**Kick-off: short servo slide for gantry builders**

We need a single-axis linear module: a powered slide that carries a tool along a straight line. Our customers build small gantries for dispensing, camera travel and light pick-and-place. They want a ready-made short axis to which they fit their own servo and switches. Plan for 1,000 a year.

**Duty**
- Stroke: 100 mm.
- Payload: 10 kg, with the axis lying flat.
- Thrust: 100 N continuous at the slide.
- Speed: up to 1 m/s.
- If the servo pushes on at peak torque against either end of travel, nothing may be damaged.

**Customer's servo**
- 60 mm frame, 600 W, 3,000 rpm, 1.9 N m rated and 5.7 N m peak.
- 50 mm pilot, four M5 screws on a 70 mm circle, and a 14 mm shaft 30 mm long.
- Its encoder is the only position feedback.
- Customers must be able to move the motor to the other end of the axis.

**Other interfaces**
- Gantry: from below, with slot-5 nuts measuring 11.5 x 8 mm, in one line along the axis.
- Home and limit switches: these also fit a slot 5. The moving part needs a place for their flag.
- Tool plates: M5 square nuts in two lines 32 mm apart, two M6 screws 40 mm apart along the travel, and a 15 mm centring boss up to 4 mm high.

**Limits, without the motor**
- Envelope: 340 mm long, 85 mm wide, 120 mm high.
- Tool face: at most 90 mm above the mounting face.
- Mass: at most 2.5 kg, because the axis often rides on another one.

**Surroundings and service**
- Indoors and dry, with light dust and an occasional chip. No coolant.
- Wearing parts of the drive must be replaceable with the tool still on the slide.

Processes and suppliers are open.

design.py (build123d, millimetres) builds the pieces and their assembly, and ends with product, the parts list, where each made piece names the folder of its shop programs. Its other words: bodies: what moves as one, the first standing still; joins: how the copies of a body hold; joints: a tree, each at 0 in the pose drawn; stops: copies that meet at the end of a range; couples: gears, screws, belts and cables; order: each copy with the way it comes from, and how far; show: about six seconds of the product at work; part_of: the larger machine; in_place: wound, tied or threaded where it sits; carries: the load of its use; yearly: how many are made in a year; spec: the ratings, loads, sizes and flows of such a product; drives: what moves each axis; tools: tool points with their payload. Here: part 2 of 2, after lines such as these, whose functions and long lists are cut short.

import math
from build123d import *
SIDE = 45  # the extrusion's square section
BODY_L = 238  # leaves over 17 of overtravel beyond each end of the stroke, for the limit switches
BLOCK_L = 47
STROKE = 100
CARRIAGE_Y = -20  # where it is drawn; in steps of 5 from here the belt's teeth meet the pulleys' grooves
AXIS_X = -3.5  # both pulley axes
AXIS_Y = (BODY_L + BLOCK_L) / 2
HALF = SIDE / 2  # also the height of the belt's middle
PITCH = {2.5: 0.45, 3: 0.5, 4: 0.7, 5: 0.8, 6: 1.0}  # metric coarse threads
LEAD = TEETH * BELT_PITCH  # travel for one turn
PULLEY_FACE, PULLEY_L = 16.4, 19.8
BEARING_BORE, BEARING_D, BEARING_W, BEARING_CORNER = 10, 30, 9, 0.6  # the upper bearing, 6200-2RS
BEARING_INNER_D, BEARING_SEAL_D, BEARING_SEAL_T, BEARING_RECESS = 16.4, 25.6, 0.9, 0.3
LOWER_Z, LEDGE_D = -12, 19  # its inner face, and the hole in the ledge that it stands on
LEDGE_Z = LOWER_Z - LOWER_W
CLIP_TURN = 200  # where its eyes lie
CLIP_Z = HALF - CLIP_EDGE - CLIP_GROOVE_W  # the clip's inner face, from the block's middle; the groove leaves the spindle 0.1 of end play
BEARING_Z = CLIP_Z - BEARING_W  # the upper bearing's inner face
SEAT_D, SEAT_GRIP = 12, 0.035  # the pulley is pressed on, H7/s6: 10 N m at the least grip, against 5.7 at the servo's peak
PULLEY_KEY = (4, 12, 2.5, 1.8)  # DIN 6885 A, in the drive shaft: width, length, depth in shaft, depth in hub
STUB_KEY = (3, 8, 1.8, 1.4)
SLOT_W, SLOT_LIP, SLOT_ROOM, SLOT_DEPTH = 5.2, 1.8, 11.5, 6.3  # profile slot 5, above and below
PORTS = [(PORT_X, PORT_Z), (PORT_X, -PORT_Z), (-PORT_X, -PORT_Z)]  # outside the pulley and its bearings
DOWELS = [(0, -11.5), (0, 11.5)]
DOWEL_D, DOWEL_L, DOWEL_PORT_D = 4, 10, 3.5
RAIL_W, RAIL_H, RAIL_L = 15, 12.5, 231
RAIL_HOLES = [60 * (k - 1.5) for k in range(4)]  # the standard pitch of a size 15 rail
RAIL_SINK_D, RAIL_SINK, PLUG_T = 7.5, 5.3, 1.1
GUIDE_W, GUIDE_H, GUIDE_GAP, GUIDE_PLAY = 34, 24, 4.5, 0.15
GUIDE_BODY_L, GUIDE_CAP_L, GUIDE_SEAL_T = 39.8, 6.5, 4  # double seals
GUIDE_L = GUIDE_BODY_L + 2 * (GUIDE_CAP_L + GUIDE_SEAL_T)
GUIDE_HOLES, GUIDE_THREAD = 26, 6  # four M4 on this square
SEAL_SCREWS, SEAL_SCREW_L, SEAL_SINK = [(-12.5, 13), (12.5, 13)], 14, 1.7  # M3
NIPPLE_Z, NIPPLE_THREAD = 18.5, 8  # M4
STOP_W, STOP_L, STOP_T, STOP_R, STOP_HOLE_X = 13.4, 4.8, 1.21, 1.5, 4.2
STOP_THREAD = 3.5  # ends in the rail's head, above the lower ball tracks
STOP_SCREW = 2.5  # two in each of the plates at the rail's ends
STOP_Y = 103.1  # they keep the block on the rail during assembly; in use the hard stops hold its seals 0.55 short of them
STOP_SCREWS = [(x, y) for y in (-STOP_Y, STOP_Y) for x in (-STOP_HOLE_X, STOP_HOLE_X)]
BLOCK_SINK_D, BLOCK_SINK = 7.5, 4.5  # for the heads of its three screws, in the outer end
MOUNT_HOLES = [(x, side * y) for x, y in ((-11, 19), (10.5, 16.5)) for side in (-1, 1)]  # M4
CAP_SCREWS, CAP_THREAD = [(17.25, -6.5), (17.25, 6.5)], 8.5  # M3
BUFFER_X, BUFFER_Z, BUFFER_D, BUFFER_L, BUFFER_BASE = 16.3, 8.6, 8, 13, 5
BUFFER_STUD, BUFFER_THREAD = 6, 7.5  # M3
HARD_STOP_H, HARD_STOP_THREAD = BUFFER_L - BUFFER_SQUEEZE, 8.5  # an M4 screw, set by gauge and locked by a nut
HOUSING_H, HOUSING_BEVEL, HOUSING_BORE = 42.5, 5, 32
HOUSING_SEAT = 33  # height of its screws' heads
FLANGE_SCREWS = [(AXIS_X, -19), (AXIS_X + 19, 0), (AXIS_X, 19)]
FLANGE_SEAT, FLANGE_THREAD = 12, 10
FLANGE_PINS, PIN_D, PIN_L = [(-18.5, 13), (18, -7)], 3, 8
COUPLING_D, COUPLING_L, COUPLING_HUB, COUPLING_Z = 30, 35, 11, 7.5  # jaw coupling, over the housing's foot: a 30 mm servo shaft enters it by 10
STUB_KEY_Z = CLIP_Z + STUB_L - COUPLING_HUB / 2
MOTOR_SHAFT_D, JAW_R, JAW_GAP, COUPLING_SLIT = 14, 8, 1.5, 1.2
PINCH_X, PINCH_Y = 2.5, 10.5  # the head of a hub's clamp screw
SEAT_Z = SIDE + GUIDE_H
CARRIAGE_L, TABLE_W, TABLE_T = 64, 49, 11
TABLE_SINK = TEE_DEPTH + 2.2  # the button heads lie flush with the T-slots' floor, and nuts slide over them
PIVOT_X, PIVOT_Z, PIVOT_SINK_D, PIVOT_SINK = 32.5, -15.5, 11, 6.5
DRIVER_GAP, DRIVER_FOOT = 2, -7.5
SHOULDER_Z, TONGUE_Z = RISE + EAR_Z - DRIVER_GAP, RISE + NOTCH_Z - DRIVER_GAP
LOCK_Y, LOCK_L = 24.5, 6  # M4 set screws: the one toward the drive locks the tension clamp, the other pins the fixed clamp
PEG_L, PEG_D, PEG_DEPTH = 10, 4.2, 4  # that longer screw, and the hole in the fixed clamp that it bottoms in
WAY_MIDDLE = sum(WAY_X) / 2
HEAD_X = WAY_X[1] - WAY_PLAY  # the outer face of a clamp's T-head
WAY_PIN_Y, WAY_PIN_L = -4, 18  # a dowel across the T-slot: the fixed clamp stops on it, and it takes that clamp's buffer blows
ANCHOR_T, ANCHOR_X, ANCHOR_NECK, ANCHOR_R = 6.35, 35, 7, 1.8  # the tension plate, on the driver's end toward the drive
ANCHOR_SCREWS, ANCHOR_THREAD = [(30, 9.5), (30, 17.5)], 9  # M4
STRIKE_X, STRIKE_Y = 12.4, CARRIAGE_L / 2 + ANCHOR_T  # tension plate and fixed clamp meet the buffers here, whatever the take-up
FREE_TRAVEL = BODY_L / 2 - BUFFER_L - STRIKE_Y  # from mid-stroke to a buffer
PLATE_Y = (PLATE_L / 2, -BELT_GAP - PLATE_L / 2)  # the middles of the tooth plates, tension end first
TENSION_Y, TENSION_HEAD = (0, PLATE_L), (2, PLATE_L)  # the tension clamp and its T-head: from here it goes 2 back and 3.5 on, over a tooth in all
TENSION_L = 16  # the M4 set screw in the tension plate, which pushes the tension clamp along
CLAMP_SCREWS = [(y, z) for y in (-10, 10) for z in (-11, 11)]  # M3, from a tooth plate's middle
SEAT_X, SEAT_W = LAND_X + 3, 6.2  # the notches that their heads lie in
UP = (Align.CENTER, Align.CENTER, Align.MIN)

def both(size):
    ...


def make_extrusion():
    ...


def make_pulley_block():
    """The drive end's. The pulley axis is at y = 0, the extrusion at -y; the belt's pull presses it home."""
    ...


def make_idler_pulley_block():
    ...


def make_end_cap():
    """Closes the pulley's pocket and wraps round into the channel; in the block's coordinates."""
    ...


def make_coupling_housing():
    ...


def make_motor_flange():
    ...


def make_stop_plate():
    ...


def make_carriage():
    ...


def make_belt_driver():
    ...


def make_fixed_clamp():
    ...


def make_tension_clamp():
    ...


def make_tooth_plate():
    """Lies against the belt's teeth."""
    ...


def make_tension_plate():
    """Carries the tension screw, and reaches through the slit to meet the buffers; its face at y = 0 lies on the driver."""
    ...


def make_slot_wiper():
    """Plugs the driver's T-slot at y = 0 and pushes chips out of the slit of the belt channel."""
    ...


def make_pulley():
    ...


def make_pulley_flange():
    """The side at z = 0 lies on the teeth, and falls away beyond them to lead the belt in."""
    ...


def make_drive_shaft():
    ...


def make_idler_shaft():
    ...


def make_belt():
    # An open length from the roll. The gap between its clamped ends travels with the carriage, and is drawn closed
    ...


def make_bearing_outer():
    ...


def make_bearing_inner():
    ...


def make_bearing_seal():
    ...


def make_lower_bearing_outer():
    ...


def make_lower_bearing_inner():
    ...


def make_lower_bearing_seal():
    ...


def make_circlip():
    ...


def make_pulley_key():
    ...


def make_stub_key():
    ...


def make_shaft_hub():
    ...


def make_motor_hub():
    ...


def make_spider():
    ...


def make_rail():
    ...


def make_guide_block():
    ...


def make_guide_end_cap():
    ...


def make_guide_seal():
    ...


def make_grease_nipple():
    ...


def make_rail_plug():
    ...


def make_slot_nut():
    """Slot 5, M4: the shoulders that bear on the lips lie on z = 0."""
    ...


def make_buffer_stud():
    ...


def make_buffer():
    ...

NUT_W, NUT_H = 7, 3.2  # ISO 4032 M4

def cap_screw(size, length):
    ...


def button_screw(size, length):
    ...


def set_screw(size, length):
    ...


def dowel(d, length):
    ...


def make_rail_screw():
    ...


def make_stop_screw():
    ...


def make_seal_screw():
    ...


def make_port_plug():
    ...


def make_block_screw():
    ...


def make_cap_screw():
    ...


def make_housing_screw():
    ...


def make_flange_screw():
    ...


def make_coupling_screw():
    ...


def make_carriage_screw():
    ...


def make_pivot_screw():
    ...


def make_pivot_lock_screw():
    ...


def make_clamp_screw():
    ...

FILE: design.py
def make_tension_plate_screw():
    return button_screw(4, 14)


def make_tension_screw():
    return set_screw(4, TENSION_L)


def make_clamp_lock_screw():
    return set_screw(4, LOCK_L)


def make_clamp_pin_screw():
    return set_screw(4, PEG_L)


def make_hard_stop_screw():
    return cap_screw(4, 14)


def make_lock_nut():
    with BuildPart() as nut:
        Cylinder(NUT_W / math.sqrt(3) + 0.01, NUT_H, align=UP)
        chamfer(nut.edges().filter_by(GeomType.CIRCLE), 0.45)
        with BuildSketch():
            RegularPolygon(NUT_W / 2, 6, major_radius=False)
        extrude(amount=NUT_H, mode=Mode.INTERSECT)
        Hole(2)
    return nut.part


def make_clamp_dowel():
    return dowel(DOWEL_D, WAY_PIN_L)


def make_block_dowel():
    return dowel(DOWEL_D, DOWEL_L)


def make_flange_dowel():
    return dowel(PIN_D, PIN_L)


# ================================================================ assembly
if __name__ == "__main__":
    FLIP = Rot(180, 0, 0)
    TO_X, TO_Y, FROM_Y = Rot(0, 90, 0), Rot(-90, 0, 0), Rot(90, 0, 0)  # a screw's head toward +x, +y, -y
    ends = [Pos(0, AXIS_Y, HALF), Pos(0, -AXIS_Y, HALF) * FLIP]  # drive end first
    axes = [Pos(AXIS_X, AXIS_Y, HALF), Pos(AXIS_X, -AXIS_Y, HALF)]
    sides = [axis * turn for axis in axes for turn in (Rot(), FLIP)]  # each shaft's upper and lower half
    on_rail = Pos(0, CARRIAGE_Y, SIDE)
    guide_ends = [on_rail, on_rail * Rot(0, 0, 180)]
    on_guide = Pos(0, CARRIAGE_Y, SEAT_Z)
    on_belt = Pos(0, CARRIAGE_Y, HALF)
    grips = [on_belt * Pos(0, y, 0) for y in PLATE_Y]
    on_anchor = on_belt * Pos(0, STRIKE_Y, 0)
    stops = [end * Pos(BUFFER_X, -BLOCK_L / 2, 0) * FROM_Y for end in ends]
    buffers = [stop * Pos(0, z, 0) for stop in stops for z in (-BUFFER_Z, BUFFER_Z)]
    on_block = Pos(0, AXIS_Y, SIDE)
    on_housing = on_block * Pos(0, 0, HOUSING_H)
    coupling = on_block * Pos(AXIS_X, 0, COUPLING_Z)
    hubs = [coupling, coupling * Pos(0, 0, COUPLING_L) * FLIP]

    def copies(piece, places):
        return [place * piece for place in places]

    assembly = Compound(children=[
        Pos(0, 0, HALF) * make_extrusion(),  # Extrusion-1
        *copies(make_slot_nut(), [Pos(0, y, SIDE - SLOT_LIP) for y in RAIL_HOLES]),  # Slot nut
        Pos(0, 0, SIDE) * make_rail(),  # Rail-1
        *copies(make_rail_screw(), [Pos(0, y, SIDE + RAIL_H - RAIL_SINK) for y in RAIL_HOLES]),  # Rail screw
        *copies(make_rail_plug(), [Pos(0, y, SIDE + RAIL_H) for y in RAIL_HOLES]),  # Rail plug
        *copies(make_stop_plate(), [Rot(0, 0, turn) * Pos(0, -STOP_Y, SIDE + RAIL_H) for turn in (180, 0)]),  # Stop plate
        *copies(make_stop_screw(), [Pos(x, y, SIDE + RAIL_H + STOP_T) for x, y in STOP_SCREWS]),  # Stop screw
        Pos(0, AXIS_Y, HALF) * make_pulley_block(),  # Pulley block-1
        Pos(0, -AXIS_Y, HALF) * make_idler_pulley_block(),  # Idler pulley block-1
        *copies(make_block_dowel(), [end * Pos(x, (DOWEL_L - BLOCK_L) / 2, z) * FROM_Y for end in ends for x, z in DOWELS]),  # Block dowel
        *copies(make_block_screw(), [Pos(x, way * (BODY_L / 2 + BLOCK_L - BLOCK_SINK), HALF + z) * Rot(-90 * way, 0, 0) for way in (1, -1) for x, z in PORTS]),  # Block screw
        *copies(make_hard_stop_screw(), [stop * Pos(0, 0, HARD_STOP_H - 4) for stop in stops]),  # Hard stop screw
        *copies(make_lock_nut(), [*stops, on_anchor * Pos(WAY_MIDDLE, 0, 0) * TO_Y * Rot(0, 0, 30)]),  # Lock nut
        *copies(make_buffer_stud(), buffers),  # Buffer stud
        *copies(make_buffer(), buffers),  # Buffer
        *copies(make_end_cap(), ends),  # End cap
        *copies(make_cap_screw(), [end * Pos(x, BLOCK_L / 2, z) * TO_Y for end in ends for x, z in CAP_SCREWS]),  # Cap screw
        *copies(make_bearing_outer(), [axis * Pos(0, 0, BEARING_Z) for axis in axes]),  # Bearing outer
        *copies(make_bearing_inner(), [axis * Pos(0, 0, BEARING_Z) for axis in axes]),  # Bearing inner
        *copies(make_bearing_seal(), [axis * Pos(0, 0, z) for axis in axes for z in (BEARING_Z + BEARING_RECESS, CLIP_Z - BEARING_RECESS - BEARING_SEAL_T)]),  # Bearing seal
        *copies(make_lower_bearing_outer(), [axis * Pos(0, 0, LEDGE_Z) for axis in axes]),  # Lower bearing outer
        *copies(make_lower_bearing_inner(), [axis * Pos(0, 0, LEDGE_Z) for axis in axes]),  # Lower bearing inner
        *copies(make_lower_bearing_seal(), [axis * Pos(0, 0, z) for axis in axes for z in (LEDGE_Z + BEARING_RECESS, LOWER_Z - BEARING_RECESS - BEARING_SEAL_T)]),  # Lower bearing seal
        *copies(make_circlip(), [axis * Pos(0, 0, CLIP_Z) * Rot(0, 0, CLIP_TURN) for axis in axes]),  # Circlip
        axes[0] * make_drive_shaft(),  # Drive shaft-1
        axes[1] * make_idler_shaft(),  # Idler shaft-1
        axes[0] * Pos(0, SEAT_D / 2 - PULLEY_KEY[2], 0) * make_pulley_key(),  # Pulley key-1
        *copies(make_pulley(), axes),  # Pulley
        *copies(make_pulley_flange(), [side * Pos(0, 0, PULLEY_FACE / 2) for side in sides]),  # Pulley flange
        Pos(AXIS_X, 0, HALF) * make_belt(),  # Belt-1
        on_block * make_coupling_housing(),  # Coupling housing-1
        *copies(make_housing_screw(), [on_block * Pos(x, y, HOUSING_SEAT) for x, y in MOUNT_HOLES]),  # Housing screw
        axes[0] * Pos(0, BEARING_BORE / 2 - STUB_KEY[2], STUB_KEY_Z) * make_stub_key(),  # Stub key-1
        hubs[0] * make_shaft_hub(),  # Shaft hub-1
        coupling * Pos(0, 0, COUPLING_L / 2) * make_spider(),  # Spider-1
        hubs[1] * make_motor_hub(),  # Motor hub-1
        *copies(make_coupling_screw(), [hub * Pos(PINCH_X, -PINCH_Y, COUPLING_HUB / 2) * TO_X for hub in hubs]),  # Coupling screw
        *copies(make_flange_dowel(), [on_housing * Pos(x, y, -PIN_L / 2) for x, y in FLANGE_PINS]),  # Flange dowel
        on_housing * make_motor_flange(),  # Motor flange-1
        *copies(make_flange_screw(), [on_housing * Pos(x, y, FLANGE_SEAT) for x, y in FLANGE_SCREWS]),  # Flange screw
        on_rail * make_guide_block(),  # Guide block-1
        *copies(make_guide_end_cap(), guide_ends),  # Guide end cap
        *copies(make_guide_seal(), guide_ends),  # Guide seal
        *copies(make_seal_screw(), [end * Pos(x, GUIDE_L / 2 - SEAL_SINK, z) * TO_Y for end in guide_ends for x, z in SEAL_SCREWS]),  # Seal screw
        on_rail * Pos(0, GUIDE_L / 2, NIPPLE_Z) * TO_Y * make_grease_nipple(),  # Grease nipple-1
        on_rail * Pos(0, -GUIDE_L / 2, NIPPLE_Z) * FROM_Y * make_port_plug(),  # Port plug-1
        on_guide * make_carriage(),  # Carriage-1
        *copies(make_carriage_screw(), [on_guide * Pos(x, y, TABLE_T - TABLE_SINK) for x in both(GUIDE_HOLES) for y in both(GUIDE_HOLES)]),  # Carriage screw
        on_belt * make_belt_driver(),  # Belt driver-1
        on_guide * Pos(PIVOT_X, PIVOT_SINK - CARRIAGE_L / 2, PIVOT_Z) * FROM_Y * make_pivot_screw(),  # Pivot screw-1
        on_belt * Pos(PIVOT_X, 0, TONGUE_Z) * make_pivot_lock_screw(),  # Pivot lock screw-1
        on_belt * Pos(WAY_MIDDLE, WAY_PIN_Y, DRIVER_FOOT) * make_clamp_dowel(),  # Clamp dowel-1
        on_belt * make_tension_clamp(),  # Tension clamp-1
        on_belt * make_fixed_clamp(),  # Fixed clamp-1
        *copies(make_tooth_plate(), grips),  # Tooth plate
        *copies(make_clamp_screw(), [grip * Pos(SEAT_X, y, z) * TO_X for grip in grips for y, z in CLAMP_SCREWS]),  # Clamp screw
        on_anchor * Pos(0, -ANCHOR_T, 0) * make_tension_plate(),  # Tension plate-1
        *copies(make_tension_plate_screw(), [on_anchor * Pos(x, 0, z) * TO_Y for x, z in ANCHOR_SCREWS]),  # Tension plate screw
        on_belt * Pos(WAY_MIDDLE, TENSION_HEAD[1] + TENSION_L, 0) * TO_Y * make_tension_screw(),  # Tension screw-1
        on_belt * Pos(HEAD_X + LOCK_L, LOCK_Y, 0) * TO_X * make_clamp_lock_screw(),  # Clamp lock screw-1
        on_belt * Pos(HEAD_X - PEG_DEPTH + PEG_L, -LOCK_Y, 0) * TO_X * make_clamp_pin_screw(),  # Clamp pin screw-1
        on_belt * FLIP * Pos(0, CARRIAGE_L / 2, 0) * make_slot_wiper(),  # Slot wiper-1
    ])


# ================================================================ product
def named(piece, *numbers):
    return [f"{piece}-{n}" for n in numbers]


def all_of(piece, count):
    return named(piece, *range(1, count + 1))


def thread(size, start, end, male=False):
    return {"male": male, "d": size, "pitch": PITCH[size], "from": list(start), "to": list(end)}


def made(folder, material, finish="anodised aluminium", **more):
    return {"folder": folder, "material": material, "finish": finish, **more}


def bought(name, material, finish, grams, **more):
    return {"bought": name, "material": material, "finish": finish, "grams": grams, **more}


def put(copies, way, travel, **more):
    return {"put": copies, "from": way, "travel": travel, **more}


EXTRUDED, BAR = "aluminium 6063-T6", "aluminium 6061-T6"
GUIDE = "profile rail and carriage 15, low type, 231 long, tapped for end stops, 7.8 kN"
BEARING = "ball bearing 6200-2RS C3, 10 x 30 x 9, 5.1 kN"
LOWER_BEARING = "ball bearing 608-2RS C3, 8 x 22 x 7, 3.3 kN"
COUPLING = "clamping jaw coupling 30 x 35, bores 10 keyed and 14, 7.4 N m"
BUFFER = "polyurethane buffer 8 x 8, 95 Shore A, on a steel base 5 high, M3 stud"
TRAVEL = [-FREE_TRAVEL - CARRIAGE_Y, FREE_TRAVEL - CARRIAGE_Y]
TURN = [360 * mm / LEAD for mm in TRAVEL]
SHOWN = [360 * (mm - CARRIAGE_Y) / LEAD for mm in both(STROKE)]
X, Y, Z, NX, NY, NZ = [1, 0, 0], [0, 1, 0], [0, 0, 1], [-1, 0, 0], [0, -1, 0], [0, 0, -1]
GUIDE_PARTS = ["Guide block-1", *all_of("Guide end cap", 2), *all_of("Guide seal", 2), *all_of("Seal screw", 4), "Grease nipple-1", "Port plug-1"]


def bearing(name, n):
    return [f"{name} outer-{n}", f"{name} inner-{n}", *named(f"{name} seal", 2 * n - 1, 2 * n)]


def clamp_group(n, clamp):
    return {"group": f"clamp {n}", "steps": [
        {"put": [clamp]},
        put([f"Tooth plate-{n}"], NX, 10),
        put(named("Clamp screw", *range(4 * n - 3, 4 * n + 1)), X, 25)]}


def block_groups(n, block, back, shaft_name, keys):
    """One end, built and tried on the bench: its spindle is pressed together and dropped onto the ledge."""
    return [
        {"group": f"pulley {n}", "steps": [
            {"put": [f"Pulley-{n}"]},
            put([f"Pulley flange-{2 * n - 1}"], Z, 10),
            put([f"Pulley flange-{2 * n}"], NZ, 10)]},
        {"group": f"spindle {n}", "steps": [
            {"put": [shaft_name]},
            *[put([name], Y, 10) for name in keys[:1]],
            put([f"@pulley {n}"], NZ, 35),
            put(bearing("Lower bearing", n), NZ, 15),
            put(bearing("Bearing", n), Z, 35),
            *[put([name], Y, 10) for name in keys[1:]]]},
        {"group": f"hard stop {n}", "steps": [{"put": [f"Hard stop screw-{n}"]}, put([f"Lock nut-{n}"], [-v for v in back], 15)]},
        {"group": f"block {n}", "steps": [
            {"put": [block]},
            put([f"@hard stop {n}"], back, 12),
            put(named("Block dowel", 2 * n - 1, 2 * n), back, 10),
            *[put([f"Buffer stud-{k}", f"Buffer-{k}"], back, 15) for k in (2 * n - 1, 2 * n)],
            put([f"@spindle {n}"], Z, 50),
            put([f"Circlip-{n}"], Z, 25)]}]


product = {
    "name": "Timing-belt linear module 45, 100 mm stroke",
    "yearly": 1000,
    "pieces": {
        "Extrusion": made("extrusion", EXTRUDED),
        "Pulley block": made("pulley_block", EXTRUDED),
        "Idler pulley block": made("idler_pulley_block", EXTRUDED),
        "End cap": made("end_cap", "ABS", "#2a86d4 plastic"),
        "Coupling housing": made("coupling_housing", BAR),
        "Motor flange": made("motor_flange", BAR),
        "Stop plate": made("stop_plate", "stainless steel 304", "stainless steel"),
        "Carriage": made("carriage", EXTRUDED),
        "Belt driver": made("belt_driver", EXTRUDED),
        "Fixed clamp": made("fixed_clamp", EXTRUDED),
        "Tension clamp": made("tension_clamp", EXTRUDED),
        "Tooth plate": made("tooth_plate", "structural steel S355", "blackened steel"),
        "Tension plate": made("tension_plate", "structural steel S355", "blackened steel"),
        "Slot wiper": made("slot_wiper", "TPU", "#1f66aa plastic"),
        "Pulley": made("pulley", BAR, "aluminium", set=True),
        "Pulley flange": made("pulley_flange", BAR, "aluminium"),
        "Drive shaft": made("drive_shaft", "steel C45", "blackened steel"),
        "Idler shaft": made("idler_shaft", "steel C45", "blackened steel"),
        "Rail": bought(GUIDE, "bearing steel", "ground steel", 285, threads=[thread(STOP_SCREW, (x, y, RAIL_H), (x, y, RAIL_H - STOP_THREAD)) for x, y in STOP_SCREWS]),
        "Guide block": bought(GUIDE, "bearing steel", "ground steel", 132,
                              threads=[thread(4, (x, y, GUIDE_H), (x, y, GUIDE_H - GUIDE_THREAD)) for x in both(GUIDE_HOLES) for y in both(GUIDE_HOLES)]
                              + [thread(3, (x, y, z), (x, y - math.copysign(GUIDE_THREAD, y), z)) for x, z in SEAL_SCREWS for y in both(GUIDE_BODY_L)]),
        "Guide end cap": bought(GUIDE, "acetal (POM)", "black plastic", 4,
                                threads=[thread(4, (0, GUIDE_L / 2 - GUIDE_SEAL_T, NIPPLE_Z), (0, GUIDE_L / 2 - NIPPLE_THREAD - 1, NIPPLE_Z))]),
        "Guide seal": bought(GUIDE, "acetal (POM)", "#9a3530 plastic", 2.3),
        "Seal screw": bought(GUIDE, "steel", "zinc steel", 0.95, threads=[thread(3, (0, 0, 0), (0, 0, -SEAL_SCREW_L), male=True)]),
        "Grease nipple": bought(GUIDE, "brass", "nickel", 1.4, threads=[thread(4, (0, 0, 0), (0, 0, -NIPPLE_THREAD), male=True)]),
        "Port plug": bought(GUIDE, "steel", "zinc steel", 0.7, threads=[thread(4, (0, 0, 0), (0, 0, -NIPPLE_THREAD), male=True)]),
        "Rail plug": bought("rail hole plug C4, for a 7.5 counterbore, 1.1 thick", "acetal (POM)", "#0c9050 plastic", 0.07),
        "Slot nut": bought("slot 5 nut M4 with sprung ball, 11.5 x 8", "mild steel", "zinc steel", 2.4, threads=[thread(4, (0, 0, 0.8), (0, 0, -3.7))]),
        "Belt": bought("timing belt round-tooth 5 mm, 15 wide, open, 650 long, polyurethane with steel cords", "TPU", "black rubber", 40, flexible=True),
        "Bearing outer": bought(BEARING, "bearing steel", "ground steel", 18),
        "Bearing inner": bought(BEARING, "bearing steel", "ground steel", 12),
        "Bearing seal": bought(BEARING, "rubber NBR", "#5a4448 plastic", 0.5),
        "Lower bearing outer": bought(LOWER_BEARING, "bearing steel", "ground steel", 7),
        "Lower bearing inner": bought(LOWER_BEARING, "bearing steel", "ground steel", 4.5),
        "Lower bearing seal": bought(LOWER_BEARING, "rubber NBR", "#5a4448 plastic", 0.25),
        "Circlip": bought("bore circlip DIN 472 30 x 1.2, groove 31.4 x 1.3", "spring steel", "blackened spring steel", 2, flexible=True),
        "Pulley key": bought("round-ended key 4 x 4 x 12, DIN 6885", "steel C45", "bright steel", 1.4),
        "Stub key": bought("round-ended key 3 x 3 x 8, DIN 6885", "steel C45", "bright steel", 0.5),
        "Shaft hub": bought(COUPLING, "aluminium 6061", "aluminium", 20, threads=[thread(4, (-COUPLING_SLIT / 2, -PINCH_Y, COUPLING_HUB / 2), (-PINCH_Y, -PINCH_Y, COUPLING_HUB / 2))]),
        "Motor hub": bought(COUPLING, "aluminium 6061", "aluminium", 18, threads=[thread(4, (-COUPLING_SLIT / 2, -PINCH_Y, COUPLING_HUB / 2), (-PINCH_Y, -PINCH_Y, COUPLING_HUB / 2))]),
        "Spider": bought(COUPLING, "TPU", "red plastic", 5),
        "Buffer stud": bought(BUFFER, "zinc steel", "zinc steel", 2.3, threads=[thread(3, (0, 0, 0), (0, 0, -BUFFER_STUD), male=True)]),
        "Buffer": bought(BUFFER, "TPU", "black rubber", 0.5),
        "Rail screw": {"bought": "ISO4762 M4x12"},
        "Stop screw": {"bought": "ISO7380 M2.5x4", "finish": "stainless steel"},
        "Block screw": {"bought": "ISO4762 M4x55", "finish": "stainless steel"},
        "Hard stop screw": {"bought": "ISO4762 M4x14", "finish": "blackened steel"},
        "Lock nut": {"bought": "ISO4032 M4", "finish": "blackened steel"},
        "Cap screw": {"bought": "ISO10642 M3x10", "finish": "stainless steel"},
        "Housing screw": {"bought": "ISO4762 M4x40", "finish": "stainless steel"},
        "Flange screw": {"bought": "ISO4762 M4x20", "finish": "stainless steel"},
        "Coupling screw": {"bought": "ISO4762 M4x10", "finish": "blackened steel"},
        "Carriage screw": {"bought": "ISO7380 M4x8", "finish": "stainless steel"},
        "Pivot screw": {"bought": "ISO4762 M6x55", "finish": "stainless steel"},
        "Pivot lock screw": {"bought": "ISO4026 M4x4", "finish": "stainless steel"},
        "Clamp screw": {"bought": "ISO7380 M3x6", "finish": "blackened steel"},
        "Tension plate screw": {"bought": "ISO7380 M4x14", "finish": "blackened steel"},
        "Tension screw": {"bought": "ISO4026 M4x16", "finish": "blackened steel"},
        "Clamp lock screw": {"bought": "ISO4026 M4x6", "finish": "blackened steel"},
        "Clamp pin screw": {"bought": "ISO4026 M4x10", "finish": "blackened steel"},
        "Clamp dowel": {"bought": "ISO2338 4x18"},
        "Block dowel": {"bought": "ISO2338 4x10"},
        "Flange dowel": {"bought": "ISO2338 3x8"},
    },
    "bodies": {
        "frame": ["Extrusion-1"],
        "carriage": [*GUIDE_PARTS, "Carriage-1", *all_of("Carriage screw", 4), "Belt driver-1", "Pivot screw-1", "Pivot lock screw-1", "Tension clamp-1", "Fixed clamp-1",
                     *all_of("Tooth plate", 2), *all_of("Clamp screw", 8), "Clamp dowel-1", "Tension plate-1", *all_of("Tension plate screw", 2),
                     "Tension screw-1", "Lock nut-3", "Clamp lock screw-1", "Clamp pin screw-1", "Slot wiper-1"],
        "drive pulley": ["Drive shaft-1", "Pulley-1", "Pulley key-1", *named("Pulley flange", 1, 2), "Bearing inner-1", "Lower bearing inner-1",
                         "Stub key-1", "Shaft hub-1", "Spider-1", "Motor hub-1", *all_of("Coupling screw", 2)],
        "idler pulley": ["Idler shaft-1", "Pulley-2", *named("Pulley flange", 3, 4), "Bearing inner-2", "Lower bearing inner-2"],
    },
    "joins": [
        *[[plug, "Rail-1", "press"] for plug in all_of("Rail plug", 4)],
        *[[f"Block dowel-{n}", "Pulley block-1" if n < 3 else "Idler pulley block-1", "press"] for n in range(1, 5)],
        *[[pin, "Coupling housing-1", "press"] for pin in all_of("Flange dowel", 2)],
        *[[f"{piece}-{n}", shaft_name, "press"] for n, shaft_name in ((1, "Drive shaft-1"), (2, "Idler shaft-1")) for piece in ("Pulley", "Bearing inner", "Lower bearing inner")],
        *[[f"Pulley-{(n + 1) // 2}", f"Pulley flange-{n}", "stake"] for n in range(1, 5)],
        ["Clamp dowel-1", "Belt driver-1", "press"],
        ["Slot wiper-1", "Belt driver-1", "press"],
        ["Shaft hub-1", "Drive shaft-1", "clamp"],
    ],
    "joints": [
        {"name": "drive", "type": "hinge", "on": "frame", "moves": "drive pulley", "at": [AXIS_X, AXIS_Y, HALF], "axis": Z, "range": TURN},
        {"name": "idler", "type": "hinge", "on": "frame", "moves": "idler pulley", "at": [AXIS_X, -AXIS_Y, HALF], "axis": Z},
        {"name": "travel", "type": "slide", "on": "frame", "moves": "carriage", "at": [0, CARRIAGE_Y, SIDE + RAIL_H], "axis": Y, "range": TRAVEL},
    ],
    "couples": [
        *[{"follows": "travel", "drive": "drive", "ratio": LEAD / 360, "between": [plate, "Pulley-1"], "belt": "Belt-1"} for plate in all_of("Tooth plate", 2)],
        {"follows": "idler", "drive": "drive", "between": ["Pulley-2", "Pulley-1"], "belt": "Belt-1"},
    ],
    # The stroke lies midway between the buffers. A limit switch 17 inside its end lets the servo brake 10 kg from 1 m/s short of them, if both react within 4 ms.
    "stops": [
        {"joint": "travel", "at": TRAVEL[0], "between": ["Fixed clamp-1", "Buffer-3"]},
        {"joint": "travel", "at": TRAVEL[1], "between": ["Tension plate-1", "Buffer-1"]},
    ],
    "part_of": "gantry manipulator",
    "drives": [],  # sold as a bare axis: the buyer adds the servo
    "tools": [{"on": "Carriage-1", "at": [0, CARRIAGE_Y, SEAT_Z + TABLE_T], "payload_kg": 10}],
    "carries": [{"on": ["Carriage-1"], "newtons": 100}],
    "order": [
        {"put": ["Extrusion-1"]},
        put(all_of("Slot nut", 4), NY, 230),
        put(["Rail-1"], Z, 30),  # pushed against its fence, and centred along it
        put(all_of("Rail screw", 4), Z, 30),
        put(all_of("Rail plug", 4), Z, 20),
        put(GUIDE_PARTS, NY, 140),
        put(all_of("Stop plate", 2), Z, 20),
        put(all_of("Stop screw", 4), Z, 20),
        # The pivot screw, the buffers and all set screws are fitted with a removable threadlocker, which isn't listed
        {"group": "driver", "steps": [{"put": ["Belt driver-1"]}, put(["Clamp dowel-1"], NZ, 25)]},
        {"group": "slide", "steps": [
            {"put": ["Carriage-1"]},
            put(["@driver"], NZ, 20),
            put(["Pivot screw-1"], NY, 70),
            put(["Pivot lock screw-1"], Z, 25)]},
        put(["@slide"], Z, 70),  # its shoulder is pushed against the guide block
        put(all_of("Carriage screw", 4), Z, 20),
        *block_groups(1, "Pulley block-1", NY, "Drive shaft-1", ["Pulley key-1", "Stub key-1"]),
        *block_groups(2, "Idler pulley block-1", Y, "Idler shaft-1", []),
        # The bare belt goes through the return hollow and round the pulley of each block while that still lies loose. Each end is laid in its
        # tooth plate in the open, and its clamp is screwed down on it; 1 N m. The loop is closed with the idler block still off the extrusion. A belt is changed the same way.
        {"put": ["Belt-1"], "in_place": "threaded"},
        clamp_group(1, "Tension clamp-1"),
        put(["@clamp 1"], Y, 145),  # along the channel and into the driver; the belt's other end is still free
        put(["Tension plate-1"], Y, 115),  # its edges flush with the driver's
        put(all_of("Tension plate screw", 2), Y, 20),
        put(["@block 1"], Y, 20),
        put(named("Block screw", 1, 2, 3), Y, 60),
        clamp_group(2, "Fixed clamp-1"),  # with the carriage at the drive end, and the idler block 100 off the extrusion
        put(["@clamp 2"], NY, 105),  # along the channel and into the driver; the belt draws the idler block after it
        put(["@block 2"], NY, 20),
        put(named("Block screw", 4, 5, 6), NY, 60),
        put(["Clamp pin screw-1"], X, 15),  # with the fixed clamp pushed up to the dowel; 1.5 N m
        put(["Clamp lock screw-1"], X, 12),  # snug, so that the T-head lies on the slot's lips while the belt is tensioned; then 1.5 N m
        put(["Tension screw-1"], Y, 20),  # draws the belt to 300 N
        put(["Lock nut-3"], Y, 12),
        put(["Slot wiper-1"], NY, 10),
        put(["End cap-1"], Y, 30),
        put(named("Cap screw", 1, 2), Y, 15),
        put(["End cap-2"], NY, 30),
        put(named("Cap screw", 3, 4), NY, 15),
        put(["Coupling housing-1"], Z, 30),
        put(all_of("Housing screw", 4), Z, 55),
        {"group": "coupling", "steps": [
            {"put": ["Shaft hub-1", "Spider-1", "Motor hub-1"]},
            put(all_of("Coupling screw", 2), X, 25)]},
        put(["@coupling"], Z, 45),
        put(all_of("Flange dowel", 2), Z, 10),
        put(["Motor flange-1"], Z, 20),
        put(all_of("Flange screw", 3), Z, 30),
    ],
    "show": [
        {"move": {"drive": SHOWN[1]}, "seconds": 1.5},
        {"move": {"drive": SHOWN[0]}, "seconds": 1.5},
        {"move": {"drive": SHOWN[1]}, "seconds": 1.5},
        {"move": {"drive": 0}, "seconds": 1.5},
    ],
    "spec": {
        "grams": 2280,
        # Rated with the buyer's 600 W servo of the 60 mm frame, 1.9 N m, for 140 N; a 400 W one gives 94 N, and 280 N at its peak.
        "work": [{"drive": "drive", "by": "motor", "out": "travel", "travel": STROKE, "newtons": 100, "rated": 1900}],
    },
}
